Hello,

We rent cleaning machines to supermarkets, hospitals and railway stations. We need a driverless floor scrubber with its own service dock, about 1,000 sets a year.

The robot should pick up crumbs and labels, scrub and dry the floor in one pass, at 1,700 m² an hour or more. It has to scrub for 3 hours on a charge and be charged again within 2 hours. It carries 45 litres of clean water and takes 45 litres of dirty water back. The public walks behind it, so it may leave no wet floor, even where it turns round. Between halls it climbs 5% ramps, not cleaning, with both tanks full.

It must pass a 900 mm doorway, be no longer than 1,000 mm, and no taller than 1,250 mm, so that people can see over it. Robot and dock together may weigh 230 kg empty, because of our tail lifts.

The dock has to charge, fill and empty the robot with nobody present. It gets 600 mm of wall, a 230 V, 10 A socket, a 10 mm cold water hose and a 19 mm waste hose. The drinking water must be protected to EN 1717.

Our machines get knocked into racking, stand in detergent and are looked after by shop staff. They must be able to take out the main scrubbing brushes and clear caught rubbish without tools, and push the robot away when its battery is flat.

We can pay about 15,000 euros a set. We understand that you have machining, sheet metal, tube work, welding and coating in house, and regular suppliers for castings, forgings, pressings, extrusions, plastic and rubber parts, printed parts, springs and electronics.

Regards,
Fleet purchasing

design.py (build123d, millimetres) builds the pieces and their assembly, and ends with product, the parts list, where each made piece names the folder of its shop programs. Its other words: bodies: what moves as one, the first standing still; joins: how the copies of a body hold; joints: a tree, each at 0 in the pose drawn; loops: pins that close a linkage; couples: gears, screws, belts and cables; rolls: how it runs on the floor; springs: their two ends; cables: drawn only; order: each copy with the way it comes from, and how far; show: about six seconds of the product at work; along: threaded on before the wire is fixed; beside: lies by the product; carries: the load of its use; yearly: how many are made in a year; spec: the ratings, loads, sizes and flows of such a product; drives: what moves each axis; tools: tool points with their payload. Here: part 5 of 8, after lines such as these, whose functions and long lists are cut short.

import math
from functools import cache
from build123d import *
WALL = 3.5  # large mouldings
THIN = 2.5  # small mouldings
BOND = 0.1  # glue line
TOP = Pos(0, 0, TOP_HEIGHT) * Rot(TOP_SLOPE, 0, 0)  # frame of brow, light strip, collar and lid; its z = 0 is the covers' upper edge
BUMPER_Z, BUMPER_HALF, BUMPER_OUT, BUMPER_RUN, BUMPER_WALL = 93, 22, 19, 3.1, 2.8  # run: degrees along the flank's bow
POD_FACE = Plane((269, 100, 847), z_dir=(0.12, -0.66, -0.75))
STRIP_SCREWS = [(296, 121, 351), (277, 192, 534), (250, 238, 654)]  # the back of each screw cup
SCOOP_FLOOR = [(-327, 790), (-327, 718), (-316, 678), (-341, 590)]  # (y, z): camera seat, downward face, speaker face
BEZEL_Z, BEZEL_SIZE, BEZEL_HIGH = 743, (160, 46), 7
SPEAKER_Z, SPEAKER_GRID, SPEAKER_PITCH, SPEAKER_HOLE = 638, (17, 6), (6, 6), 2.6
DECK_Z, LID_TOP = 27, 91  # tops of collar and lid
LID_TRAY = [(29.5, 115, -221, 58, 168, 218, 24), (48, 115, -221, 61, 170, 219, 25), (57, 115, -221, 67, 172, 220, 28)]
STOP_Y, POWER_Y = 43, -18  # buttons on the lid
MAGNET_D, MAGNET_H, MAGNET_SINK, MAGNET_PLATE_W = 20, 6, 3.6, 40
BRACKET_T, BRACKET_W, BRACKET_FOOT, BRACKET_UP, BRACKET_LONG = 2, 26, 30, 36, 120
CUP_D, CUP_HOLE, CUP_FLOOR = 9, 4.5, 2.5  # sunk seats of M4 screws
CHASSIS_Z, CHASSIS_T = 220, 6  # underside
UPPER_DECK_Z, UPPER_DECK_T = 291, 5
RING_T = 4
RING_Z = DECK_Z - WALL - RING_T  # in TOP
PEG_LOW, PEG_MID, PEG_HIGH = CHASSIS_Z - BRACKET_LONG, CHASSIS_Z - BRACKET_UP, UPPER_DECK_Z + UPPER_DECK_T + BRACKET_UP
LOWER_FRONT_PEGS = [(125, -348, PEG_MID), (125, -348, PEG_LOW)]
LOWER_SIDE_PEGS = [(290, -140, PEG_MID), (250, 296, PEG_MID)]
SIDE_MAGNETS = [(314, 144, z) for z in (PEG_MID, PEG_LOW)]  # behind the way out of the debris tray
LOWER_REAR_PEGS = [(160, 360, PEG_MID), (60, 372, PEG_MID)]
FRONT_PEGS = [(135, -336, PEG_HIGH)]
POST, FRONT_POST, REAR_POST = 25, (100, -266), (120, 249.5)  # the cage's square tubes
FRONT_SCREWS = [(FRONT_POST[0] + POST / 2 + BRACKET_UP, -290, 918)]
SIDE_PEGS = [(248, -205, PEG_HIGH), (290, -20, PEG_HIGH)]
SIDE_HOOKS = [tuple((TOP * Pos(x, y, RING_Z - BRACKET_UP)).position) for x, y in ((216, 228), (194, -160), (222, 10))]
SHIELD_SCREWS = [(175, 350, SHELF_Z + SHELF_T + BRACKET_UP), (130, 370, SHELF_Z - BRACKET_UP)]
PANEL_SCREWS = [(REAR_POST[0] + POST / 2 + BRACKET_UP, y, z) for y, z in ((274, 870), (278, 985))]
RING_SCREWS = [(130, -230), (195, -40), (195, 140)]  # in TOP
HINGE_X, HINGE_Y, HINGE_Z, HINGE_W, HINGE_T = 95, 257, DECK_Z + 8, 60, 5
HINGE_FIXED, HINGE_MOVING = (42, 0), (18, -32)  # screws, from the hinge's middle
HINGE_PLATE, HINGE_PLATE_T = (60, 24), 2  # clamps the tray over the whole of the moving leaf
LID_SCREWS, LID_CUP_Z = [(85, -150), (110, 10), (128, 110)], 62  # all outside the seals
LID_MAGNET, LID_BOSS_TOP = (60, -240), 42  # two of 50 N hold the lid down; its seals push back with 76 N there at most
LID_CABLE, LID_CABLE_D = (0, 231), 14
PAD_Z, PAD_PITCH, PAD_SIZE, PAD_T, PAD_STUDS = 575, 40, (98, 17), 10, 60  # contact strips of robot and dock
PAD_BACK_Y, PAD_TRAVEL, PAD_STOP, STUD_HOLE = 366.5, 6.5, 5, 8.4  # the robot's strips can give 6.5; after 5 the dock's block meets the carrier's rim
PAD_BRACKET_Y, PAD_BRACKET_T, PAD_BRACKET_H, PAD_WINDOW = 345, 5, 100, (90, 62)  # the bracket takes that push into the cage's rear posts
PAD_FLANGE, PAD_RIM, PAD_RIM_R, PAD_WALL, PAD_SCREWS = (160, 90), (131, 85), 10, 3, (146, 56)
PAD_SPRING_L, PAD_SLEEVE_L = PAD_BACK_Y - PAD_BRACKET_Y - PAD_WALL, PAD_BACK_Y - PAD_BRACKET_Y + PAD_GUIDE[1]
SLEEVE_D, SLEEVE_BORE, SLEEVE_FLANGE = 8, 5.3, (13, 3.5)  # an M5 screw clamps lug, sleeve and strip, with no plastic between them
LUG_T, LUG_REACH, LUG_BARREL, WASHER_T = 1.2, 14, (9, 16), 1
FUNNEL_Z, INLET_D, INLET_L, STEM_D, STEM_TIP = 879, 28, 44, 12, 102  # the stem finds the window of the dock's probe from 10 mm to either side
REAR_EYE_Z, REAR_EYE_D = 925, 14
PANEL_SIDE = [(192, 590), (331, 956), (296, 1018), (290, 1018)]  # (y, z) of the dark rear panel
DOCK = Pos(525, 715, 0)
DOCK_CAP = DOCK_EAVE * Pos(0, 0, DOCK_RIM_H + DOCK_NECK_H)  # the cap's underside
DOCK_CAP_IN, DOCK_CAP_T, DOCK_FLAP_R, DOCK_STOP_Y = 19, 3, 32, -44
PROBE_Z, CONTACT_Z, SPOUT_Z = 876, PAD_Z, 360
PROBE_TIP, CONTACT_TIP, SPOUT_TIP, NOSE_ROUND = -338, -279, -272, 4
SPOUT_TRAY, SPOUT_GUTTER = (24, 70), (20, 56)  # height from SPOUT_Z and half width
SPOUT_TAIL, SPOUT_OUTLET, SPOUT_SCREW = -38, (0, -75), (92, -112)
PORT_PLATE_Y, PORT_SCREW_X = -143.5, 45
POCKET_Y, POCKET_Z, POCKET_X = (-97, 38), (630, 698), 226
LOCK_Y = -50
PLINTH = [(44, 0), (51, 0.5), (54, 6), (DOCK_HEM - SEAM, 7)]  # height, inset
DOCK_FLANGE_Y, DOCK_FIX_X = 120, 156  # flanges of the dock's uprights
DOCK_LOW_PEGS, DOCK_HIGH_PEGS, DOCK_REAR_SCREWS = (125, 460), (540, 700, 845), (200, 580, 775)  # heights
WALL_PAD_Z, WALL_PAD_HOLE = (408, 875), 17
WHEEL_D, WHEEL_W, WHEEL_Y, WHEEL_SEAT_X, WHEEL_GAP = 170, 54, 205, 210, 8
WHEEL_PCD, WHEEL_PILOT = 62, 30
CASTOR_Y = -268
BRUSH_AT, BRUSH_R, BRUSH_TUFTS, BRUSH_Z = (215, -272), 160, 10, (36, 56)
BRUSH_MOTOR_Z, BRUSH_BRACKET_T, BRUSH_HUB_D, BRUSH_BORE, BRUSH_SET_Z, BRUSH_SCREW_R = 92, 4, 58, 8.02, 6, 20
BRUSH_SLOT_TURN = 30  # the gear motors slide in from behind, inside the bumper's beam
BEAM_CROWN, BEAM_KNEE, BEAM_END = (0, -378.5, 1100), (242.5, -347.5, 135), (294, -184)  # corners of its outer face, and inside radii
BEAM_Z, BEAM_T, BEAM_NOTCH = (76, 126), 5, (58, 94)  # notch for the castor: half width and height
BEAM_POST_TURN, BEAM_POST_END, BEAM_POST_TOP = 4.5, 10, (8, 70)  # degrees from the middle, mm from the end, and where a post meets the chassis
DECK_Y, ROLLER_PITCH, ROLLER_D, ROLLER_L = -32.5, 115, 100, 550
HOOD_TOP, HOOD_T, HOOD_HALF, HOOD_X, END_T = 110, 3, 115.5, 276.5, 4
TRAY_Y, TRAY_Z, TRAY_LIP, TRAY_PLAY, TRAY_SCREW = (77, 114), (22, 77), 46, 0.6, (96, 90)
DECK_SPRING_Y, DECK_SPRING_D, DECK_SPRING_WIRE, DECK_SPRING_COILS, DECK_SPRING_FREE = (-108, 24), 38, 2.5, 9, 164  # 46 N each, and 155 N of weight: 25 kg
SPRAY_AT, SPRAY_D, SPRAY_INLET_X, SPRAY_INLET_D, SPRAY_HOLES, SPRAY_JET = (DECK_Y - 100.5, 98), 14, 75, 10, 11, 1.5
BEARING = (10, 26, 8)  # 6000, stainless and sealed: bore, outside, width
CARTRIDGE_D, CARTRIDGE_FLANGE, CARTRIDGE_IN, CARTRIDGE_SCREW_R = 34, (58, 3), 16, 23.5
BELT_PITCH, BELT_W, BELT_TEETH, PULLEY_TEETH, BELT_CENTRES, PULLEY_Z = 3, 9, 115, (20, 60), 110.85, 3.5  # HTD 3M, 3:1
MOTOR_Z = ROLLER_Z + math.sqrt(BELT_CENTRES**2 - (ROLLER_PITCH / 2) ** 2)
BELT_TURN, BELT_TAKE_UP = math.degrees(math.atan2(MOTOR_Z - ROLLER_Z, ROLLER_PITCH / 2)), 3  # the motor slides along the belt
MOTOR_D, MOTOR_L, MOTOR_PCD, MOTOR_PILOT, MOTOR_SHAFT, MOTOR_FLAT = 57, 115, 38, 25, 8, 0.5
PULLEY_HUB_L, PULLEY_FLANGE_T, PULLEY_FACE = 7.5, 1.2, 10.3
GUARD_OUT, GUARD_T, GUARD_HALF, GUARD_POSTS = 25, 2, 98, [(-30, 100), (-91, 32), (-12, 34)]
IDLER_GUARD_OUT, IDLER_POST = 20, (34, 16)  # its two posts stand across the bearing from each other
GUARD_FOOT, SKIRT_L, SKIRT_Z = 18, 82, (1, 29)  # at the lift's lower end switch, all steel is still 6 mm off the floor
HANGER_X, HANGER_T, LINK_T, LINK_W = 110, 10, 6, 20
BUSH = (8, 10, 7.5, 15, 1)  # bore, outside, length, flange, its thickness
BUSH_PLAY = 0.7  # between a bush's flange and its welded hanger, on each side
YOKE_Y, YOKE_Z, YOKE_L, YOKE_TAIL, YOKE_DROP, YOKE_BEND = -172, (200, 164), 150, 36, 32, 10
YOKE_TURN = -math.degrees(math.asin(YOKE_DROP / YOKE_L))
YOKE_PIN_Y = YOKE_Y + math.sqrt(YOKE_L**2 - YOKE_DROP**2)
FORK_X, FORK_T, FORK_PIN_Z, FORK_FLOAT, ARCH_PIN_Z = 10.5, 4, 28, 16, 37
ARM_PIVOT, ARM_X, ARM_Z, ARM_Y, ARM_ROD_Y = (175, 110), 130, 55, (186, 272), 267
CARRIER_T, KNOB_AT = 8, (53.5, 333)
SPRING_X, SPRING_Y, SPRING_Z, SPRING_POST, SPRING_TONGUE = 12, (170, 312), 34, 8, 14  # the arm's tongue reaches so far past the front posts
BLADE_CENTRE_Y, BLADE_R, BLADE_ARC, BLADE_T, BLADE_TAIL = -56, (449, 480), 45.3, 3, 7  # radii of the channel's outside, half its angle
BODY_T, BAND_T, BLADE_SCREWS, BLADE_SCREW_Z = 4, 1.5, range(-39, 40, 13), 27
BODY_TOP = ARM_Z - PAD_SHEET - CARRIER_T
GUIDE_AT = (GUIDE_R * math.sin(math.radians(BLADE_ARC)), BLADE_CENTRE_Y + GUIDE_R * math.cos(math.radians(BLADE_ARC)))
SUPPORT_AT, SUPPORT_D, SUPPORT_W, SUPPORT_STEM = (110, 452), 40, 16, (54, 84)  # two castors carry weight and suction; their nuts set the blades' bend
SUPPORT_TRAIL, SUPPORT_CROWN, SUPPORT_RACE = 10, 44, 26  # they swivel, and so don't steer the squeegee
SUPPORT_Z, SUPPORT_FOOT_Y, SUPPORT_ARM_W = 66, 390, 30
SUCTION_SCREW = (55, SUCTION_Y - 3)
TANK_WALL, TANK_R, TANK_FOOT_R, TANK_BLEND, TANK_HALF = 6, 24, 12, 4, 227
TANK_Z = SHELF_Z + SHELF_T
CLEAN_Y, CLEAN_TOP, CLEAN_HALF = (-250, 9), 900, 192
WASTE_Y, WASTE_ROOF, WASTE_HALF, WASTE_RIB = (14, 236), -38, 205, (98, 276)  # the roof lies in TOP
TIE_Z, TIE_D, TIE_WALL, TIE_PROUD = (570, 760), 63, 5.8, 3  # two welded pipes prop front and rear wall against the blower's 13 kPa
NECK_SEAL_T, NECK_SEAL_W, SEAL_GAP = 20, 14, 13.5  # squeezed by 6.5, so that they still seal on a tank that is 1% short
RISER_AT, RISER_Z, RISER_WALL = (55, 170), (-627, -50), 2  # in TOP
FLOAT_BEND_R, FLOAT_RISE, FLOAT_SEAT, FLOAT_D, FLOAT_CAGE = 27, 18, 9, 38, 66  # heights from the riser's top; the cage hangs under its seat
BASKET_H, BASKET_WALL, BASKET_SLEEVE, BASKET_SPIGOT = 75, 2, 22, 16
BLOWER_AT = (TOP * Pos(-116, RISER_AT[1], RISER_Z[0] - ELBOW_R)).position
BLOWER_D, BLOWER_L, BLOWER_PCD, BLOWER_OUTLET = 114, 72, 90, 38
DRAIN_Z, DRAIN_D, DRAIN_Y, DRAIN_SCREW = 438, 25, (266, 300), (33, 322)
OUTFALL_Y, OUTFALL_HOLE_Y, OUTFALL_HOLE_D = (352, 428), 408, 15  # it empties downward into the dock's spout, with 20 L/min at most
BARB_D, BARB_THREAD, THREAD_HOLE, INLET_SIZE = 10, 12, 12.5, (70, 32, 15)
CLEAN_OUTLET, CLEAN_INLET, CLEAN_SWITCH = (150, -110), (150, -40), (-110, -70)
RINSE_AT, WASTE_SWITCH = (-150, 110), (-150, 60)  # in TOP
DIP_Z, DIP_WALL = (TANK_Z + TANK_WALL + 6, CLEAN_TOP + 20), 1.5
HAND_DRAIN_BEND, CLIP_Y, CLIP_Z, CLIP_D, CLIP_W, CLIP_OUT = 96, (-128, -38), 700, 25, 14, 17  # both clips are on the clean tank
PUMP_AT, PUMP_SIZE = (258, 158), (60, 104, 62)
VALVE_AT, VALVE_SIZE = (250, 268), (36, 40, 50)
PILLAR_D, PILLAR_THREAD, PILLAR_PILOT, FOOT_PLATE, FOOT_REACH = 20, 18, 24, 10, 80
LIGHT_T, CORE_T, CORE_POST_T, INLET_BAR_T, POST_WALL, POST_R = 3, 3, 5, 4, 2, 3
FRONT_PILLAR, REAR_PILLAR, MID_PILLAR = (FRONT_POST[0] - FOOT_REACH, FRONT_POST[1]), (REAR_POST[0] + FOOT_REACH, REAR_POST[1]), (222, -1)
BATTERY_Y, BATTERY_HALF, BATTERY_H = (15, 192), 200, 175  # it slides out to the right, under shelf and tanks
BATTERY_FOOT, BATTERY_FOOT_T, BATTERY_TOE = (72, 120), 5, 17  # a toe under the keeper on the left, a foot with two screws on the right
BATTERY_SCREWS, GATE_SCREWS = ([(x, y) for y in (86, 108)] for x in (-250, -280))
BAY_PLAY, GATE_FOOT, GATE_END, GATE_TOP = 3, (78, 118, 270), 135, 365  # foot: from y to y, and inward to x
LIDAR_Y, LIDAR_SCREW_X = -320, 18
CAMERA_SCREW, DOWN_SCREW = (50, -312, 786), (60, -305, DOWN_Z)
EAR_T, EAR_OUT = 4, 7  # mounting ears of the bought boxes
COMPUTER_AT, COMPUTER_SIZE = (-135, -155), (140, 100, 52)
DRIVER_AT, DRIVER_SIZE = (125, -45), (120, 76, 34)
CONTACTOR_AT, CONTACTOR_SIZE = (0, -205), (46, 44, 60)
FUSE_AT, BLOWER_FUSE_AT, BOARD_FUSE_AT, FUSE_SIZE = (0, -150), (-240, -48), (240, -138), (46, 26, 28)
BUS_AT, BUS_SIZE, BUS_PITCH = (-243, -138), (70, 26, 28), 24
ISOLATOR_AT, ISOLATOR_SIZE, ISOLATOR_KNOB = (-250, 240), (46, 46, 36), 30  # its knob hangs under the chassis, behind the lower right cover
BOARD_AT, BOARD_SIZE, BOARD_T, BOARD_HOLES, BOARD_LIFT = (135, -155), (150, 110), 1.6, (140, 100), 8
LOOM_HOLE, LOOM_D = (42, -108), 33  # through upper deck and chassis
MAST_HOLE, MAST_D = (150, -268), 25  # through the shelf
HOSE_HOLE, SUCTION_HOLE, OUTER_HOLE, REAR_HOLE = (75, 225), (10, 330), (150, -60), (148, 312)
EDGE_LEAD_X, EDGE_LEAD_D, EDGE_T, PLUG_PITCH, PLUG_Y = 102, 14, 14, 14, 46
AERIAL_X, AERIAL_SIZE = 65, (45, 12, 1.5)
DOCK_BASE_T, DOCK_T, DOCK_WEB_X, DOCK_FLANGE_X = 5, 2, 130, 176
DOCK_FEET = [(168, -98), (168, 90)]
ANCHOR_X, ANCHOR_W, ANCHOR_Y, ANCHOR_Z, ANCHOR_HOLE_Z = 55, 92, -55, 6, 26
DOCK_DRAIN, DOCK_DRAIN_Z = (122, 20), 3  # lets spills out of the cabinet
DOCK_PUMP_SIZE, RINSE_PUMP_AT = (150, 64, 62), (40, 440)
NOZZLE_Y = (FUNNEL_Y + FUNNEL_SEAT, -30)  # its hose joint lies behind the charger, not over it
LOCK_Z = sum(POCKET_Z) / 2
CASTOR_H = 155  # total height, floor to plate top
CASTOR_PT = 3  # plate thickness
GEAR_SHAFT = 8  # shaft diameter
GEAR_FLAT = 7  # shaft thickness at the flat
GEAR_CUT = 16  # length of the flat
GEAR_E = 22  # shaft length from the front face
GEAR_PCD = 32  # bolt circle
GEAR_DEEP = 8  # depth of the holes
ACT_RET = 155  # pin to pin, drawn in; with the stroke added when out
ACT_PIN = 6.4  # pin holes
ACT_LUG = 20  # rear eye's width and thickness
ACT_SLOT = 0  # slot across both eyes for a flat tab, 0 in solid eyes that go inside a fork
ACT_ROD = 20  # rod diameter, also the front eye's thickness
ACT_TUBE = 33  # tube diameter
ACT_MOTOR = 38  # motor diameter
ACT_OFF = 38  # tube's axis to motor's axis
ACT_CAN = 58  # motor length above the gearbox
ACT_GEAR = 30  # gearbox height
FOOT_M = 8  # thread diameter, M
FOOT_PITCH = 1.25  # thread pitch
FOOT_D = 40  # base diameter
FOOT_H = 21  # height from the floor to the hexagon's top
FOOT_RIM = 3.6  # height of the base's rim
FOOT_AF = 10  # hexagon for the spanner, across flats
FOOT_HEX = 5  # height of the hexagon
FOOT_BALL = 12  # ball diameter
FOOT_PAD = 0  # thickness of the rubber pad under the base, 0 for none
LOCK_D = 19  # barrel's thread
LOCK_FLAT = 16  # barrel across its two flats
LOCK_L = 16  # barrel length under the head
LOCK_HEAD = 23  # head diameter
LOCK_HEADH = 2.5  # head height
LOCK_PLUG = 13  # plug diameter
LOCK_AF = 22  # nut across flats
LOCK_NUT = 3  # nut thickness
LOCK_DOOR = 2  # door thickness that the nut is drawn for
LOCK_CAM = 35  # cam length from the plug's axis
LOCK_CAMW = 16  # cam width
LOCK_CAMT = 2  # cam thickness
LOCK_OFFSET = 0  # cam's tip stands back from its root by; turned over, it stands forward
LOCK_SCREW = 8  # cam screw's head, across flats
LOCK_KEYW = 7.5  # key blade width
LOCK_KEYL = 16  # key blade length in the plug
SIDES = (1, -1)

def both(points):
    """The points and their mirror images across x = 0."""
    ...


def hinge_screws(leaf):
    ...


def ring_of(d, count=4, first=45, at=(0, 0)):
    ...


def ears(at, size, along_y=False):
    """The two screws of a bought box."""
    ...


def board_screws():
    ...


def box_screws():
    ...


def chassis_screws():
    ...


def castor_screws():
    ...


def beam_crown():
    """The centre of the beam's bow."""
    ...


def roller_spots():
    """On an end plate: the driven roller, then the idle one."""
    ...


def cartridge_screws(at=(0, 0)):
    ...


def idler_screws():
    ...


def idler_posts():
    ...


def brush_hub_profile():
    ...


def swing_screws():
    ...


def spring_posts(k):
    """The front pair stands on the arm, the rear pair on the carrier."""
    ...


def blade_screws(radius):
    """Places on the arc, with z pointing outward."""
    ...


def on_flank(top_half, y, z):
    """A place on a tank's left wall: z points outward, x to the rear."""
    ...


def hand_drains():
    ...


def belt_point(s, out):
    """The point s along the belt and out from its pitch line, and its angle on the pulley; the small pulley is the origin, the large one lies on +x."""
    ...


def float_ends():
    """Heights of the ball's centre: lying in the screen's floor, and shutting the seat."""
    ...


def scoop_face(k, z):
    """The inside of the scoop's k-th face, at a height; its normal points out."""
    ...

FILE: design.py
def make_gear_shaft():
    with BuildPart() as shaft:
        with Locations((0, 0, (GEAR_E - GEAR_DEEP) / 2)):
            Cylinder(GEAR_SHAFT / 2, GEAR_E + GEAR_DEEP)
        chamfer(shaft.edges().group_by(Axis.Z)[-1], 0.4)
        with Locations((GEAR_FLAT, 0, GEAR_E - GEAR_CUT / 2)):
            Box(GEAR_SHAFT, GEAR_SHAFT, GEAR_CUT, mode=Mode.SUBTRACT)  # the flat
    return shaft.part


def make_act_housing():
    low = ACT_LUG / 2 + 4  # gearbox's underside
    top = ACT_RET - ACT_ROD / 2 - ACT_PIN / 2 - 4
    with BuildPart() as housing:
        with BuildSketch(Plane.XY.offset(low)):
            with Locations((-ACT_OFF / 2, 0)):
                SlotCenterToCenter(ACT_OFF, ACT_MOTOR + 6)
        extrude(amount=ACT_GEAR)
        fillet(housing.edges().group_by(Axis.Z)[0] + housing.edges().group_by(Axis.Z)[-1], 2.5)
        with BuildSketch(Plane.XY.offset(low + ACT_GEAR * 0.6)):
            with Locations((-ACT_OFF / 2, 0)):
                SlotCenterToCenter(ACT_OFF, ACT_MOTOR + 7)
                SlotCenterToCenter(ACT_OFF, ACT_MOTOR + 5, mode=Mode.SUBTRACT)
        extrude(amount=0.6, mode=Mode.SUBTRACT)  # gearbox joint
        with Locations((0, 0, low / 2 + 1)):
            Box(ACT_LUG, ACT_LUG, low + 2)
        with Locations(Location((0, 0, 0), (90, 0, 0))):
            Cylinder(ACT_LUG / 2, ACT_LUG)
            Cylinder(ACT_PIN / 2, 2 * ACT_LUG, mode=Mode.SUBTRACT)
        if ACT_SLOT:
            with Locations((0, 0, -2)):
                Box(2 * ACT_LUG, ACT_SLOT, ACT_LUG, mode=Mode.SUBTRACT)
        with Locations((-ACT_OFF * 0.9, 0, low - 5)):
            Cylinder(5, 12)  # cable gland
            Cylinder(2.5, 30)  # cable, cut short
        with Locations((0, 0, (low + ACT_GEAR + top) / 2)):
            Cylinder(ACT_TUBE / 2, top - low - ACT_GEAR)
        with Locations((0, 0, top - 7)):
            Cylinder(ACT_TUBE / 2 + 1.5, 14)  # end cap with the wiper
        with Locations((0, 0, low + ACT_GEAR - 2)):
            Cylinder(ACT_ROD / 2 + 0.15, ACT_RET, align=(Align.CENTER, Align.CENTER, Align.MIN), mode=Mode.SUBTRACT)
    return housing.part


def make_act_motor():
    with BuildPart() as motor:
        with Locations((-ACT_OFF, 0, ACT_LUG / 2 + 4 + ACT_GEAR)):
            Cylinder(ACT_MOTOR / 2 - 2, ACT_CAN, align=(Align.CENTER, Align.CENTER, Align.MIN))
            fillet(motor.edges().group_by(Axis.Z)[-1], 3)
    return motor.part


def make_act_rod():
    with BuildPart() as rod:
        with Locations((0, 0, ACT_RET + ACT_ROD / 2)):
            Cylinder(ACT_ROD / 2, ACT_RET + ACT_ROD / 2 - ACT_LUG / 2 - 4 - ACT_GEAR, align=(Align.CENTER, Align.CENTER, Align.MAX))
        chamfer(rod.edges().group_by(Axis.Z)[-1], 2)
        with Locations(Location((0, 0, ACT_RET), (90, 0, 0))):
            Cylinder(ACT_PIN / 2, 2 * ACT_ROD, mode=Mode.SUBTRACT)
        if ACT_SLOT:
            with Locations((0, 0, ACT_RET + 2)):
                Box(2 * ACT_ROD, ACT_SLOT, ACT_ROD, mode=Mode.SUBTRACT)
    return rod.part


def foot_stud(length):
    ball = FOOT_PAD + 3 + FOOT_BALL / 2 - FOOT_H
    with BuildPart() as stud:
        Cylinder(FOOT_M / 2, length, align=(Align.CENTER, Align.CENTER, Align.MIN))
        chamfer(stud.edges().sort_by(Axis.Z)[-1], FOOT_PITCH * 0.6)
        with BuildSketch():
            RegularPolygon(FOOT_AF / 2, 6, major_radius=False)
        extrude(amount=-FOOT_HEX)
        with Locations((0, 0, ball)):
            Sphere(FOOT_BALL / 2)
            Cylinder(FOOT_BALL * 0.29, -FOOT_HEX - ball, align=(Align.CENTER, Align.CENTER, Align.MIN))
    return stud.part


def make_foot_base():
    floor = -FOOT_H
    ball = floor + FOOT_PAD + 3 + FOOT_BALL / 2
    top = ball + FOOT_BALL * 0.24  # the socket closes over the ball and holds it
    with BuildPart() as base:
        with BuildSketch(Plane.XZ):
            with BuildLine():
                Polyline(
                    (0, floor + FOOT_PAD), (FOOT_D / 2, floor + FOOT_PAD), (FOOT_D / 2, floor + FOOT_PAD + FOOT_RIM),
                    (FOOT_BALL * 0.85, top - FOOT_BALL * 0.2), (FOOT_BALL * 0.72, top), (0, top), close=True,
                )
            make_face()
        revolve(axis=Axis.Z)
        fillet(base.edges().filter_by(GeomType.CIRCLE).group_by(SortBy.RADIUS)[-1].sort_by(Axis.Z)[-1], FOOT_RIM * 0.4)
        if FOOT_PAD:  # the rubber pad, set in a little from the rim
            with Locations((0, 0, floor)):
                Cylinder(FOOT_D / 2 - 1, FOOT_PAD, align=(Align.CENTER, Align.CENTER, Align.MIN))
        with Locations((0, 0, ball)):
            Sphere(FOOT_BALL / 2 + 0.1, mode=Mode.SUBTRACT)
    return base.part


def make_lock_barrel():
    with BuildPart() as barrel:
        Cylinder(LOCK_D / 2, LOCK_L, align=(Align.CENTER, Align.CENTER, Align.MAX))
        Box(LOCK_D, LOCK_FLAT, 2 * LOCK_L, mode=Mode.INTERSECT)
        Cylinder(LOCK_HEAD / 2, LOCK_HEADH, align=(Align.CENTER, Align.CENTER, Align.MIN))
        chamfer(barrel.edges().group_by(Axis.Z)[-1], 0.4 * LOCK_HEADH)
        Cylinder(LOCK_PLUG / 2 + 0.05, 3 * LOCK_L, mode=Mode.SUBTRACT)
    return barrel.part


def make_lock_plug():
    root = -LOCK_L - 0.2  # the cam's near side
    with BuildPart() as plug:
        with Locations((0, 0, LOCK_HEADH)):
            Cylinder(LOCK_PLUG / 2, LOCK_HEADH + LOCK_L + 0.2, align=(Align.CENTER, Align.CENTER, Align.MAX))
            Box(2.3, LOCK_KEYW + 0.3, 2 * LOCK_KEYL + 1, mode=Mode.SUBTRACT)  # keyway
        with BuildSketch(Plane.XY.offset(root - LOCK_CAMT)):
            Circle(LOCK_CAMW / 2)
            Rectangle(LOCK_CAMW / 2 + 4, LOCK_CAMW, align=(Align.MIN, Align.CENTER))
        extrude(amount=LOCK_CAMT)
        with Locations((LOCK_CAMW / 2 + 2, 0, root)):  # the step of an offset cam
            Box(LOCK_CAMT, LOCK_CAMW, LOCK_OFFSET + LOCK_CAMT, align=(Align.MIN, Align.CENTER, Align.MAX))
        with Locations((LOCK_CAMW / 2 + 2, 0, root - LOCK_OFFSET)):
            Box(LOCK_CAM - LOCK_CAMW / 2 - 2, LOCK_CAMW, LOCK_CAMT, align=(Align.MIN, Align.CENTER, Align.MAX))
        fillet(plug.edges().filter_by(Axis.Z).group_by(Axis.X)[-1], 3)
        with BuildSketch(Plane.XY.offset(root - 5.5)):
            RegularPolygon(LOCK_SCREW / 2, 6, major_radius=False)
        extrude(amount=5.5 - LOCK_CAMT)  # the cam's screw
    return plug.part


def make_lock_nut():
    with BuildPart() as nut:
        with BuildSketch(Plane.XY.offset(-LOCK_DOOR - LOCK_NUT)):
            RegularPolygon(LOCK_AF / 2, 6, major_radius=False)
            Circle(LOCK_D / 2 + 0.05, mode=Mode.SUBTRACT)
        extrude(amount=LOCK_NUT)
    return nut.part


# ================================================================ where the copies stand
PLACES = {}
UP, DOWN, FRONT, BACK, LEFT, RIGHT = (0, 0, 1), (0, 0, -1), (0, -1, 0), (0, 1, 0), (1, 0, 0), (-1, 0, 0)
TOP_UP = tuple(TOP.z_axis.direction)
HERE, OVER = Location(), Rot(180, 0, 0)


def put(piece, *places):
    """Notes copies of a piece, and gives their names."""
    known = PLACES.setdefault(piece, [])
    known += places
    return [f"{piece}-{k + 1}" for k in range(len(known) - len(places), len(known))]


def place(name):
    piece, _, number = name.rpartition("-")
    return PLACES[piece][int(number) - 1]


def copies(part, piece):
    return [at * part for at in PLACES[piece]]


def frame(at, z, x=None):
    return Location(Plane(at, x_dir=x, z_dir=z))


def outward(at):
    return math.copysign(1, tuple(at)[0]), 0, 0


def inward(at):
    return -outward(at)[0], 0, 0


def spots(base, points, z=0, turn=HERE):
    """Places at points of the base's plane, lifted by z."""
    return [base * Pos(x, y, z) * turn for x, y in points]


def behind(places, depth):
    """Places on the far side of a sheet, facing the other way."""
    return [at * Pos(0, 0, -depth) * OVER for at in places]


def pair(piece, x, t, y=0, z=0):
    """Two plates drawn in (y, z), their inner faces x from the middle."""
    return put(piece, *(frame((u, y, z), LEFT, BACK) for u in (x, -x - t)))


def arches(y, z):
    return put("Actuator arch", *(frame((x, y, z), RIGHT, FRONT) for x in (FORK_X + FORK_T, -FORK_X)))


def cover_brackets(points, way, foot):
    """The way to the cover and the way to the foot may depend on the side."""
    return [frame(p, way(p) if callable(way) else way, foot(p) if callable(foot) else foot) for p in both(points)]


def beam_post_places():
    """Two on the bow, and one near each end."""
    ahead = (Vector(BEAM_END) - Vector(BEAM_KNEE[:2])).normalized()
    inside = Vector(-ahead.Y, ahead.X)
    bow_place = beam_crown() * Rot(0, 0, BEAM_POST_TURN) * Pos(0, -BEAM_CROWN[2], 0)
    stations = [(bow_place.position, bow_place.y_axis.direction), (Vector(BEAM_END) + inside * BEAM_T - ahead * BEAM_POST_END, inside)]
    return [frame((s * at.X, at.Y, 0), (way.Y, -s * way.X, 0), (s * way.X, way.Y, 0)) for at, way in stations for s in SIDES]


def terminals(base, length, screw, kind):
    """Sleeves, lugs, washers and screws of two contact strips whose backs lie on the base. The upper strip is plus, and has its lug on the left."""
    feet = [base * Pos(x, y, 0) * OVER * Rot(0, 0, 180 * (x > 0)) for x, y in PAD_SPOTS]
    flanges = [at * Pos(0, 0, length + SLEEVE_FLANGE[1]) for at in feet]
    lugs = [at for at, (x, _) in zip(flanges, PAD_SPOTS) if (x > 0) == (at.position.Z > PAD_Z)]
    washers = [at for at in flanges if at not in lugs]
    heads = [at * Pos(0, 0, t) for seats, t in ((lugs, LUG_T), (washers, WASHER_T)) for at in seats]
    return put(kind, *feet), put("Cable lug", *lugs) + put("Washer M5", *washers), put(screw, *heads)


# ---------------------------------------------------------------- chassis
CHASSIS_TOP, DECK_TOP = CHASSIS_Z + CHASSIS_T, UPPER_DECK_Z + UPPER_DECK_T
WHEELS = [frame((s * WHEEL_SEAT_X, WHEEL_Y, WHEEL_D / 2), (s, 0, 0), (0, s, 0)) for s in SIDES]
BRUSHES = [Pos(s * BRUSH_AT[0], BRUSH_AT[1], 0) * Rot(0, 0, 90 - 90 * s) for s in SIDES]
BRUSH_SEATS = [Pos(s * BRUSH_AT[0], BRUSH_AT[1], BRUSH_MOTOR_Z) * Rot(0, 0, 90 - BRUSH_SLOT_TURN * s) for s in SIDES]
BLOWER = frame(BLOWER_AT, LEFT, BACK)
LONG_PEGS = cover_brackets(LOWER_FRONT_PEGS[:1], FRONT, UP)
LOW_PEGS = cover_brackets(LOWER_SIDE_PEGS, outward, UP) + cover_brackets(LOWER_REAR_PEGS, BACK, UP)
DECK_PEGS = cover_brackets(FRONT_PEGS, FRONT, DOWN) + cover_brackets(SIDE_PEGS, outward, DOWN)

chassis = put("Chassis plate", Pos(0, 0, CHASSIS_Z))
wheel_brackets = put("Wheel bracket", *WHEELS)
castor_bracket = put("Castor bracket", HERE)
brush_brackets = put("Brush bracket", *BRUSH_SEATS)
lift_hangers = pair("Lift hanger", HANGER_X - HANGER_T, HANGER_T)
arm_hangers = pair("Arm hanger", ARM_X - HANGER_T, HANGER_T)
low_brackets = put("Long bracket", *LONG_PEGS) + put("Peg bracket", *LOW_PEGS)
spring_seats = put("Spring seat", *spots(HERE, [(0, y) for y in DECK_SPRING_Y], CHASSIS_Z, OVER))
magnet_plates = pair("Magnet plate", SIDE_MAGNETS[0][0] - CHASSIS_T, CHASSIS_T)
beam, beam_posts = put("Bumper beam", HERE), put("Beam post", *beam_post_places())
under_chassis = spring_seats + wheel_brackets + brush_brackets + lift_hangers + arm_hangers + low_brackets + magnet_plates + beam_posts
CORE_WALLS = Pos(0, 0, (CHASSIS_TOP + UPPER_DECK_Z) / 2)
core = put("Core post", HERE) + put("Core wall", CORE_WALLS) + put("Short core wall", CORE_WALLS * Rot(0, 180, 0))
battery_keeper = put("Battery keeper", frame((BATTERY_HALF + BAY_PLAY, 0, CHASSIS_TOP), LEFT, BACK))
long_pillars = put("Long pillar", *spots(HERE, both([REAR_PILLAR]), CHASSIS_TOP))
on_chassis = arches(ARM_ROD_Y, CHASSIS_TOP) + put("Blower bracket", BLOWER) + long_pillars + battery_keeper
upper_deck = put("Upper deck", Pos(0, 0, UPPER_DECK_Z))
short_pillars = put("Short pillar", *spots(HERE, both([FRONT_PILLAR, MID_PILLAR]), DECK_TOP))
on_deck = arches(YOKE_PIN_Y, DECK_TOP) + short_pillars + put("Peg bracket", *DECK_PEGS)
front_low_grommets = put("Grommet", *(at * Pos(x, 0, 0) for at in LONG_PEGS for x in (0, PEG_LOW - PEG_MID)))
side_low_grommets = put("Grommet", *LOW_PEGS[:4])
rear_low_grommets = put("Grommet", *LOW_PEGS[4:])
front_grommets, side_grommets = put("Grommet", *DECK_PEGS[:2]), put("Grommet", *DECK_PEGS[2:])
loom_grommets = [
    *put("Cable grommet 33x6", *spots(HERE, both([LOOM_HOLE]), CHASSIS_Z, OVER)),
    *put("Cable grommet 25x6", *spots(HERE, [HOSE_HOLE, *both([OUTER_HOLE])], CHASSIS_Z, OVER)),
    *put("Cable grommet 33x5", *spots(HERE, both([LOOM_HOLE]), DECK_TOP)),
    *put("Cable grommet 14x5", beam_crown() * frame((0, 0, BUMPER_Z), (-EDGE_LEAD_X, BEAM_CROWN[2], 0)) * Pos(0, 0, -BEAM_CROWN[2])),
]

# ---------------------------------------------------------------- wheels, castor and side brushes
stators, rotors, tyres, brake_levers = (put(piece, *WHEELS) for piece in ("Hub stator", "Hub rotor", "Tyre", "Brake lever"))
wheel_screws = put("Screw M8x16", *(p for at in WHEELS for p in spots(at, ring_of(WHEEL_PCD), -CHASSIS_T, OVER)))
CASTOR = Pos(0, CASTOR_Y, CASTOR_H) * Rot(0, 0, -90)
castor = [name for piece in ("Castor plate", "Castor fork", "Castor wheel") for name in put(piece, CASTOR)]
castor_bolts = put("Screw M8x16", *spots(HERE, castor_screws(), CASTOR_H - CASTOR_PT, OVER))
castor_nuts = put("Weld nut M8", *spots(HERE, castor_screws(), CASTOR_H + CHASSIS_T))
gearboxes, gear_motors = (put(piece, *(at * OVER for at in BRUSH_SEATS)) for piece in ("Brush gearbox", "Brush motor"))
gear_shafts = put("Brush shaft", *(at * Pos(0, 0, BRUSH_MOTOR_Z) * OVER for at in BRUSHES))
gear_screws = put("Screw M4x10", *(p for at in BRUSH_SEATS for p in spots(at, ring_of(GEAR_PCD), -BRUSH_BRACKET_T, OVER)))
hubs, brushes = (put(piece, *(at * Pos(0, 0, BRUSH_Z[1]) for at in BRUSHES)) for piece in ("Brush hub", "Side brush"))
hub_screws = put(
    "Set screw M4x8", *(at * frame((GEAR_FLAT - GEAR_SHAFT / 2 + 8, 0, BRUSH_Z[1] + brush_hub_profile()[0][1] - BRUSH_SET_Z), LEFT) for at in BRUSHES)
)
brush_screws = put("Screw M5x16", *(p for at in BRUSHES for p in spots(at, ring_of(2 * BRUSH_SCREW_R, 2, 90), BRUSH_Z[1] - 6, OVER)))

# ---------------------------------------------------------------- brush deck: the left end drives the front roller, the right end the rear one
ENDS = [frame((s * (HOOD_X + END_T), DECK_Y, 0), (s, 0, 0), (0, s, 0)) for s in SIDES]
DRIVEN, IDLE = roller_spots()
CARTRIDGES = [at for near, far in (ENDS, ENDS[::-1]) for at in (near * Pos(DRIVEN), far * Pos(*IDLE, END_T))]
MOTORS = [at * Pos(0, MOTOR_Z, -END_T) * Rot(0, 0, BELT_TURN - 45) for at in ENDS]

BELTS = [at * Pos(0, MOTOR_Z, PULLEY_Z) * Rot(0, 0, BELT_TURN - 180) for at in ENDS]
SMALL_PULLEYS = [at * Rot(0, 0, belt_point((BELT_TEETH - 2.5) * BELT_PITCH, 0)[2]) for at in BELTS]
LARGE_PULLEYS = [at * Pos(BELT_CENTRES, 0, 0) * Rot(0, 0, belt_point(BELT_TEETH / 2 * BELT_PITCH, 0)[2]) for at in BELTS]
YOKE_PIVOTS = [(YOKE_Y, z) for z in YOKE_Z]
YOKE_PINS = [(YOKE_PIN_Y, z - YOKE_DROP) for z in YOKE_Z]


def sideways(points, x=HANGER_X):
    return [frame((s * x, y, z), (s, 0, 0)) for y, z in points for s in SIDES]


hood = put("Hood", HERE)
end_plates = put("Left end plate", ENDS[0]) + put("Right end plate", ENDS[1])
idler_plates = put("Idler plate", *ENDS[::-1])
idler_bolts = put("Thumb screw M4x8", *(p for at in ENDS[::-1] for p in spots(at, idler_screws(), END_T)))
spray_bar = put("Spray bar", frame((-HOOD_X, *SPRAY_AT), LEFT, BACK))
spray_inlet = put("Spray inlet", Pos(SPRAY_INLET_X, SPRAY_AT[0], SPRAY_AT[1] + SPRAY_D / 2 - 3))
on_hood = pair("Deck lug", HANGER_X - HANGER_T, HANGER_T) + pair("Rod fork", FORK_X, FORK_T, YOKE_PIN_Y, HOOD_TOP)
deck_seats, deck_springs = put("Deck seat", *(Pos(0, y, HOOD_TOP) for y in DECK_SPRING_Y)), put("Deck spring", *map(place, spring_seats))
tray = put("Debris tray", HERE)
tray_screws = put("Thumb screw M4x8", frame((HOOD_X + END_T + THIN, *TRAY_SCREW), LEFT))
rollers = put("Roller", *(at * Pos(0, 0, -HOOD_X - 1.5 * END_T) for at in CARTRIDGES[::2]))
housings = put("Bearing housing", *CARTRIDGES)
stubs = [name for piece, at in zip(("Stub shaft", "Idler shaft") * 2, CARTRIDGES) for name in put(piece, at)]
inner_rings, outer_rings = (
    put(piece, *(at * Pos(0, 0, 1 - k * BEARING[2]) for at in CARTRIDGES for k in (1, 2))) for piece in ("Bearing inner ring", "Bearing outer ring")
)
housing_screws = put("Screw M4x8", *(p for at in CARTRIDGES for p in spots(at, cartridge_screws(), CARTRIDGE_FLANGE[1])))
roller_motors, roller_rotors = put("Roller motor", *MOTORS), put("Roller rotor", *(at * Pos(0, 0, -END_T - PULLEY_Z) for at in SMALL_PULLEYS))
motor_screws = put("Screw M4x10", *(p for at in MOTORS for p in spots(at, ring_of(MOTOR_PCD), END_T)))
small_pulleys, small_screws = put("Motor pulley", *SMALL_PULLEYS), put("Motor pulley screws", *SMALL_PULLEYS)
large_pulleys, large_screws = put("Roller pulley", *LARGE_PULLEYS), put("Roller pulley screws", *LARGE_PULLEYS)
belts = put("Belt", *(at * Pos(0, 0, PULLEY_HUB_L + PULLEY_FLANGE_T + (PULLEY_FACE - BELT_W) / 2) for at in BELTS))
guard_posts = put("Standoff M4x25", *(p for at in ENDS for p in spots(at, GUARD_POSTS)))
idler_guard_posts = put("Standoff M4x20", *(p for at in ENDS[::-1] for p in spots(at, idler_posts(), END_T)))
guards = put("Side guard", *ENDS) + put("Idler guard", *ENDS[::-1])
skirts = put(
    "Skirt", *(at * Pos(s * (SKIRT_L / 2 + 2), 0, out + GUARD_T) for s, out in ((-1, GUARD_OUT), (1, END_T + IDLER_GUARD_OUT)) for at in ENDS[::-s])
)
guard_screws = put(
    "Button screw M4x8", *(p for at in ENDS for p in spots(at, GUARD_POSTS, GUARD_OUT + GUARD_T)),
    *(place(name) * Pos(0, 0, IDLER_GUARD_OUT + GUARD_T) for name in idler_guard_posts),
)
yokes = put("Yoke", *(Pos(0, y, z) * Rot(YOKE_TURN, 0, 0) for y, z in YOKE_PIVOTS))
yoke_bushes = [put("Bush", *sideways(ends, HANGER_X + BUSH_PLAY)) for ends in zip(YOKE_PIVOTS, YOKE_PINS)]
hanger_pins, lug_pins = put("Shoulder screw 8x10", *sideways(YOKE_PIVOTS)), put("Shoulder screw 8x10", *sideways(YOKE_PINS))

# ---------------------------------------------------------------- the two lifts: deck first, squeegee second
LIFT_TOPS = [(0, YOKE_PIN_Y, DECK_TOP + ARCH_PIN_Z), (0, ARM_ROD_Y, CHASSIS_TOP + ARCH_PIN_Z)]
LIFT_FEET = [(0, YOKE_PIN_Y, HOOD_TOP + FORK_PIN_Z), (0, ARM_ROD_Y, ARM_Z + LINK_T + FORK_PIN_Z)]
ACTUATORS = [frame(at, DOWN, BACK) for at in LIFT_TOPS]
PIN_END = FORK_X + FORK_T - 30  # where a 30 mm shoulder ends
act_housings, act_motors = put("Actuator housing", *ACTUATORS), put("Actuator motor", *ACTUATORS)
act_rods = put("Actuator rod", *(at * Pos(0, 0, top[2] - foot[2] - ACT_RET) for at, top, foot in zip(ACTUATORS, LIFT_TOPS, LIFT_FEET)))
top_pins, foot_pins = (put("Shoulder screw 6x30", *(frame((PIN_END, y, z), LEFT) for _, y, z in ends)) for ends in (LIFT_TOPS, LIFT_FEET))
top_nuts, foot_nuts = (put("Lock nut M5", *(frame((PIN_END, y, z), RIGHT) for _, y, z in ends)) for ends in (LIFT_TOPS, LIFT_FEET))

# ---------------------------------------------------------------- squeegee
CARRIER_TOP = BODY_TOP + CARRIER_T
arm = put("Squeegee arm", HERE)
arm_forks = pair("Rod fork", FORK_X, FORK_T, ARM_ROD_Y, ARM_Z + LINK_T)
arm_bushes, arm_pins = put("Bush", *sideways([ARM_PIVOT], ARM_X + BUSH_PLAY)), put("Shoulder screw 8x10", *sideways([ARM_PIVOT], ARM_X))
carrier, slide_pad = put("Carrier", Pos(0, 0, BODY_TOP)), put("Slide pad", Pos(0, 0, CARRIER_TOP))
track_rollers = put("Bush", *spots(HERE, swing_screws(), ARM_Z + LINK_T + BUSH[4], OVER))
swing_pins = put("Shoulder screw 8x10", *spots(HERE, swing_screws(), CARRIER_TOP))
arm_posts, carrier_posts = (put(f"Shoulder screw 8x{n}", *spots(HERE, spring_posts(k), z, OVER)) for k, n, z in ((0, 30, ARM_Z), (1, 20, BODY_TOP)))
springs = put("Centring spring", *(frame((x, y + SPRING_POST / 2, SPRING_Z), BACK) for x, y in spring_posts(0)))
squeegee_top = put("Squeegee top", HERE)
squeegee_walls = put("Front wall", HERE) + put("Rear wall", HERE)
knob_nuts = put("Stainless weld nut M8", *spots(HERE, both([KNOB_AT]), BODY_TOP - BODY_T, OVER))
front_blade, rear_blade, front_band, rear_band = (put(piece, HERE) for piece in ("Front blade", "Rear blade", "Front band", "Rear band"))
blade_bolts = put("Button screw M4x10", *behind(blade_screws(BLADE_R[0]), BLADE_T + BAND_T), *blade_screws(BLADE_R[1] + BLADE_T + BAND_T))
suction_hood = put("Suction hood", HERE)
suction_screws = put("Button screw M4x8", *spots(HERE, both([SUCTION_SCREW]), BODY_TOP + THIN))
guides, guide_pins = (put(piece, *spots(HERE, both([GUIDE_AT]), BODY_TOP)) for piece in ("Guide wheel", "Shoulder screw 6x30"))
knobs = put("Star knob", *spots(HERE, both([KNOB_AT]), CARRIER_TOP))
support_arms = put("Support arm", *spots(HERE, both([(SUPPORT_AT[0], 0)])))
support_stems, support_forks = (put(piece, *spots(HERE, both([SUPPORT_AT]))) for piece in ("Support stem", "Support fork"))
support_wheels = put("Support wheel", *(frame((x, y + SUPPORT_TRAIL, SUPPORT_D / 2), LEFT) for x, y in both([SUPPORT_AT])))
low_jams, high_jams = (put("Jam nut M8", *spots(HERE, both([SUPPORT_AT]), z)) for z in (SUPPORT_Z - BODY_T - 4, SUPPORT_Z))

# ---------------------------------------------------------------- electrics, air and water under the shelf
battery = put("Battery", Pos(0, 0, CHASSIS_TOP))
battery_screws = put("Screw M6x12", *spots(HERE, BATTERY_SCREWS, CHASSIS_TOP + BATTERY_FOOT_T))
gate, gate_screws = put("Battery gate", HERE), put("Screw M6x12", *spots(HERE, GATE_SCREWS, CHASSIS_TOP + CORE_T))
water_units = put("Solution pump", Pos(*PUMP_AT, CHASSIS_TOP) * Rot(0, 0, 180)) + put("Water valve", Pos(*VALVE_AT, CHASSIS_TOP))
boxes = (
    put("Computer", Pos(*COMPUTER_AT, DECK_TOP)) + put("Motor driver", *spots(HERE, both([DRIVER_AT]), DECK_TOP))
    + put("Contactor", Pos(*CONTACTOR_AT, DECK_TOP)) + put("Main fuse", Pos(*FUSE_AT, DECK_TOP))
    + [put(piece, Pos(*at, DECK_TOP) * Rot(0, 0, 90))[0] for piece, at in (("Blower fuse", BLOWER_FUSE_AT), ("Board fuse", BOARD_FUSE_AT), ("Bus bar", BUS_AT))]
)
ISOLATOR = Pos(*ISOLATOR_AT, CHASSIS_TOP) * Rot(0, 0, 90)
isolator = put("Isolator", ISOLATOR) + put("Isolator knob", ISOLATOR)
unit_screws = put("Screw M4x8", *spots(HERE, chassis_screws(), CHASSIS_TOP + EAR_T), *spots(HERE, box_screws(), DECK_TOP + EAR_T))
board_posts = put("Standoff M3x8", *spots(HERE, board_screws(), DECK_TOP))
board = put("Power board", Pos(*BOARD_AT, DECK_TOP + BOARD_LIFT))
board_bolts = put("Screw M3x6", *spots(HERE, board_screws(), DECK_TOP + BOARD_LIFT + BOARD_T))
lidar = put("Lidar", Pos(0, LIDAR_Y, UPPER_DECK_Z))
lidar_screws = put("Screw M4x10", *spots(HERE, both([(LIDAR_SCREW_X, LIDAR_Y)]), DECK_TOP))
blower = put("Blower", BLOWER)
blower_screws = put("Screw M4x10", *spots(BLOWER, ring_of(BLOWER_PCD), LIGHT_T))
elbow = put("Elbow", TOP * Pos(-RISER_AT[0], RISER_AT[1], RISER_Z[0]))

# ---------------------------------------------------------------- shelf, tanks and cage
SHIELD_SEATS = cover_brackets(SHIELD_SCREWS[:1], BACK, DOWN) + cover_brackets(SHIELD_SCREWS[1:], BACK, UP)
PANEL_SEATS, FRONT_SEATS = cover_brackets(PANEL_SCREWS, BACK, inward), cover_brackets(FRONT_SCREWS, FRONT, inward)
HOOK_SEATS = cover_brackets(SIDE_HOOKS, outward, TOP_UP)
shelf = put("Shelf", HERE)
rails = put("Left rail", HERE) + put("Right rail", HERE)
shelf_brackets = put("Screw bracket", *SHIELD_SEATS)
shelf_nuts = put("Clinch nut M4", *behind(SHIELD_SEATS, BRACKET_T))
shelf_grommets = put("Cable grommet 25x5", *spots(HERE, both([MAST_HOLE, REAR_HOLE]), TANK_Z))
waste_tank, clean_tank = put("Waste tank", HERE), put("Clean tank", HERE)
risers = put("Riser", *spots(TOP, both([RISER_AT]), RISER_Z[0]))
ties = [put(f"{level} tie", frame((0, WASTE_Y[0] - TIE_PROUD, z), BACK))[0] for level, z in zip(("Lower", "Upper"), TIE_Z)]
drain_stub = put("Drain stub", frame((0, DRAIN_Y[0], DRAIN_Z), BACK))
basket = put("Basket", TOP * Pos(*RISER_AT, RISER_Z[1] - BASKET_SLEEVE))
FLOAT = TOP * Pos(-RISER_AT[0], RISER_AT[1], RISER_Z[1])
float_valve, float_ball = put("Float valve", FLOAT), put("Float ball", FLOAT * Pos(0, -2 * FLOAT_BEND_R, float_ends()[0]))
return_bend = put("Return bend", TOP * Pos(*RISER_AT, RISER_Z[1] + BASKET_WALL))
air_filter = put("Air filter", FLOAT * Pos(0, -2 * FLOAT_BEND_R, 0))
rinse_nozzle = put("Rinse nozzle", TOP * Pos(*RINSE_AT, WASTE_ROOF))
rinse_nut = put("Back nut M12", *behind([place(rinse_nozzle[0])], TANK_WALL))
waste_switch, waste_nut = (put(piece, TOP * Pos(*WASTE_SWITCH, WASTE_ROOF - z)) for piece, z in (("Level switch", TANK_WALL), ("Back nut M12", 0)))
fill_tail, dip_tube = put("Tank tail", Pos(*CLEAN_INLET, CLEAN_TOP)), put("Dip tube", Pos(*CLEAN_OUTLET, DIP_Z[0]))
tank_switch, switch_nut = (put(piece, Pos(*CLEAN_SWITCH, CLEAN_TOP - z)) for piece, z in (("Double level switch", TANK_WALL), ("Back nut M12", 0)))
CLIPS = [on_flank(CLEAN_HALF, y, CLIP_Z) for y in CLIP_Y]
drain_elbows, hose_clips = put("Drain elbow", *hand_drains()), put("Hose clip", *CLIPS)
drain_plugs = put("Drain plug", *(at * Pos(0, 0, CLIP_OUT) * Rot(-90, 0, 0) for at in CLIPS))
outfall = put("Outfall", frame((0, OUTFALL_Y[0], DRAIN_Z), BACK, RIGHT))
drain_valve = put("Drain valve", Pos(0, 0, TANK_Z))
drain_screws = put("Screw M4x8", *spots(HERE, both([DRAIN_SCREW]), TANK_Z + EAR_T))
neck_seals = [put(f"{tank} neck seal", TOP * Pos(0, 0, RING_Z - (SEAL_GAP + NECK_SEAL_T) / 2))[0] for tank in ("Waste", "Filler")]
lid_seals = put("Waste seal", TOP * Pos(0, 0, RING_Z + RING_T)) + put("Filler seal", TOP * Pos(0, 0, RING_Z + RING_T))
top_plate = put("Top plate", TOP)
posts = put(
    "Front post", *spots(HERE, both([FRONT_POST]), TANK_Z + FOOT_PLATE)
) + put("Rear post", *spots(HERE, both([REAR_POST]), TANK_Z + FOOT_PLATE))
post_feet = put(
    "Post foot", *(frame((*p, TANK_Z), UP, inward(p)) for p in both([FRONT_POST])), *(frame((*p, TANK_Z), UP, outward(p)) for p in both([REAR_POST]))
)
cage_screws = put("Screw M8x25", *spots(HERE, both([FRONT_PILLAR, REAR_PILLAR]), TANK_Z + FOOT_PLATE))
inlet_bar, contact_bracket = put("Inlet bar", HERE), put("Contact bracket", HERE)
front_brackets, rear_brackets = put("Screw bracket", *FRONT_SEATS), put("Screw bracket", *PANEL_SEATS)
top_brackets = put("Peg bracket", *HOOK_SEATS)
panel_nuts = put("Clinch nut M4", *behind(PANEL_SEATS, BRACKET_T))
hook_grommets = put("Grommet", *HOOK_SEATS)
lid_grommet = put("Cable grommet 14x4", *spots(TOP, [LID_CABLE], RING_Z + RING_T))
INLET = frame((0, REAR_POST[1] + POST / 2 + INLET_BAR_T, FUNNEL_Z), BACK, LEFT)
fill_inlet = put("Fill inlet", INLET)
inlet_screws = put("Screw M4x8", *spots(INLET, ears((0, 0), INLET_SIZE), EAR_T))

# ---------------------------------------------------------------- covers of the robot
POD_EYE = (Location(POD_FACE) * Pos(0, 18, -THIN - BOND)).position
PANEL_WAY = (0, PANEL_SIDE[1][1] - PANEL_SIDE[0][1], PANEL_SIDE[0][0] - PANEL_SIDE[1][0])
FACET_WAY = (0, PANEL_SIDE[2][1] - PANEL_SIDE[1][1], PANEL_SIDE[1][0] - PANEL_SIDE[2][0])
REAR_EYE_Y = PANEL_SIDE[0][0] - (REAR_EYE_Z - PANEL_SIDE[0][1]) * PANEL_WAY[2] / PANEL_WAY[1]
PAD_SPOTS = [(u * PAD_STUDS / 2, v * PAD_PITCH / 2) for u in SIDES for v in SIDES]
PAD_FLOOR, PADS = (frame((0, y, PAD_Z), BACK, LEFT) for y in (PAD_BRACKET_Y, PAD_BACK_Y))
front_shell, bezel = put("Front shell", HERE), put("Bezel", frame((0, SCOOP_FLOOR[0][0] - BOND, BEZEL_Z), FRONT, LEFT))
cameras = put("Depth camera", HERE) + put("Down camera", HERE)
camera_screws = put("Tapping screw 4.2x13", *(frame((x, y + 3, z), BACK) for x, y, z in both([CAMERA_SCREW, DOWN_SCREW])))
speaker = put("Speaker", Location(scoop_face(2, SPEAKER_Z).offset(-BOND)))
front_screws = put("Tapping screw 4.2x13", *behind(FRONT_SEATS, BRACKET_T))
side_panels, pods, pod_windows, strips, lower_sides = (
    put(piece.format("Left", "left"), HERE) + put(piece.format("Right", "right"), HERE)
    for piece in ("{0} panel", "{0} pod", "{0} pod window", "{0} strip", "Lower {1} cover")
)
pod_cameras = put("Small camera", *(frame(at, way, POD_FACE.x_dir) for at, way in zip(both([tuple(POD_EYE)]), both([tuple(POD_FACE.z_dir)]))))
side_magnets = put("Magnet", *(frame((s * x, y, z), (s, 0, 0)) for s in SIDES for x, y, z in SIDE_MAGNETS))
lid_magnets = put("Magnet", *spots(TOP, both([LID_MAGNET]), LID_TRAY[0][0] - MAGNET_H))
side_magnet_screws, lid_magnet_screws = (
    put("Tapping screw 4.2x13", *(place(name) * Pos(0, 0, MAGNET_SINK) * OVER for name in names)) for names in (side_magnets, lid_magnets)
)
strip_screws = put("Button screw M4x8", *(frame(p, outward(p)) * Pos(0, 0, CUP_FLOOR) for p in both(STRIP_SCREWS)))
rear_shell, rear_panel = put("Rear shell", HERE), put("Rear panel", HERE)
contact_carrier, pad_springs = put("Contact carrier", PAD_FLOOR), put("Contact spring", *spots(PAD_FLOOR, PAD_SPOTS, PAD_WALL))
carrier_screws = put("Screw M4x8", *spots(PAD_FLOOR, both([(PAD_SCREWS[0] / 2, v * PAD_SCREWS[1] / 2) for v in SIDES]), PAD_WALL))
robot_pads = put("Contact strip", *spots(PADS, [(0, v * PAD_PITCH / 2) for v in SIDES]))
pad_sleeves, pad_lugs, pad_screws = terminals(PADS, PAD_SLEEVE_L, "Screw M5x35", "Contact sleeve")
rear_camera = put("Small camera", frame((0, REAR_EYE_Y, REAR_EYE_Z), PANEL_WAY, LEFT) * Pos(0, 0, -WALL - BOND))
aerial = put("Aerial", place(rear_camera[0]) * Pos(-AERIAL_X, 0, 0) * OVER)
display = put(
    "Display", frame((0, (PANEL_SIDE[1][0] + PANEL_SIDE[2][0]) / 2, (PANEL_SIDE[1][1] + PANEL_SIDE[2][1]) / 2), FACET_WAY, LEFT) * Pos(0, 0, BOND)
)
rear_screws, panel_screws = (put("Button screw M4x8", *(at * Pos(0, 0, CUP_FLOOR) for at in seats)) for seats in (SHIELD_SEATS, PANEL_SEATS))
lower_front, bumper, contact_edge, lower_rear = (put(piece, HERE) for piece in ("Lower front cover", "Bumper", "Contact edge", "Lower rear cover"))
brow = put("Brow", HERE)
light_strip, led_tape, collar, lid_tray, lid = (put(piece, TOP) for piece in ("Light strip", "LED tape", "Collar", "Lid tray", "Lid"))
collar_screws = put("Button screw M4x8", *spots(TOP, both(RING_SCREWS), DECK_Z))
HINGES = spots(TOP, both([(HINGE_X, HINGE_Y)]), HINGE_Z)
fixed_leaves, moving_leaves = put("Hinge fixed leaf", *HINGES), put("Hinge moving leaf", *HINGES)
fixed_screws = put("Button screw M4x16", *spots(TOP, hinge_screws(HINGE_FIXED), DECK_Z + HINGE_T))
HINGE_SEAT_Z = DECK_Z + HINGE_T + 1 + THIN
hinge_plates = put("Hinge plate", *spots(TOP, both([(HINGE_X, HINGE_Y + HINGE_MOVING[1])]), HINGE_SEAT_Z))
moving_screws = put("Button screw M4x10", *spots(TOP, hinge_screws(HINGE_MOVING), HINGE_SEAT_Z + HINGE_PLATE_T))
lid_screws = put("Tapping screw 4.2x13", *spots(TOP, both(LID_SCREWS), LID_CUP_Z - THIN, OVER))
STOPS = [TOP * Pos(0, STOP_Y, LID_TOP), DOCK * DOCK_CAP * Pos(0, DOCK_STOP_Y, DOCK_CAP_T)]
stop_bodies, stop_plates = put("Stop button", STOPS[0]) + put("Dock stop button", STOPS[1]), put("Stop plate", *STOPS)
stop_heads = put("Stop head", STOPS[0]) + put("Dock stop head", STOPS[1])
stop_nuts = put("Panel nut M22", *behind(STOPS[:1], WALL), *behind(STOPS[1:], DOCK_CAP_T))
power_button = put("Power button", TOP * Pos(0, POWER_Y, LID_TOP))
power_nut = put("Panel nut M16", TOP * Pos(0, POWER_Y, LID_TOP - WALL) * OVER)

# ---------------------------------------------------------------- dock
BASE_TOP = PLINTH[0][0]
HALVES = [DOCK, DOCK * Rot(0, 0, 180)]
PORT_FRONT = DOCK * frame((0, PORT_PLATE_Y, 0), FRONT, LEFT)  # its x and y are the dock's x and z
SPOUT_SEATS = [DOCK * at for at in cover_brackets([(*SPOUT_SCREW, SPOUT_Z + SPOUT_TRAY[0] - THIN)], UP, outward)]
DOCK_SEATS = [DOCK * frame((x, DOCK_FLANGE_Y, z), BACK) for x, z in both([(DOCK_FIX_X, z) for z in DOCK_REAR_SCREWS])]
WALL_PADS = both([(DOCK_FIX_X, z) for z in WALL_PAD_Z])
RINSE_PUMP = DOCK * frame((-DOCK_WEB_X - DOCK_T, *RINSE_PUMP_AT), RIGHT, UP)
DOCK_PADS = DOCK * frame((0, CONTACT_TIP, CONTACT_Z), FRONT, LEFT)
LOCK = DOCK * frame((POCKET_X, LOCK_Y, LOCK_Z), LEFT, FRONT)
dock_base, uprights = put("Dock base", DOCK), put("Dock upright", *HALVES)
foot_nuts_dock = put("Weld nut M8", *spots(DOCK, both(DOCK_FEET), BASE_TOP - DOCK_BASE_T, OVER))
anchors = put("Dock anchor", *spots(DOCK, both([(ANCHOR_X, 0)])))
dock_drain = put("Dock drain", DOCK * Pos(*DOCK_DRAIN, DOCK_DRAIN_Z))
service_plate, sump_shelf, port_plate, dock_top = (put(piece, DOCK) for piece in ("Service plate", "Sump shelf", "Port plate", "Dock top"))
NOZZLE = DOCK * frame((0, NOZZLE_Y[1], FUNNEL_Z), FRONT)
nozzle, nozzle_barb = put("Dock nozzle", NOZZLE), put("Hose barb", NOZZLE * OVER)
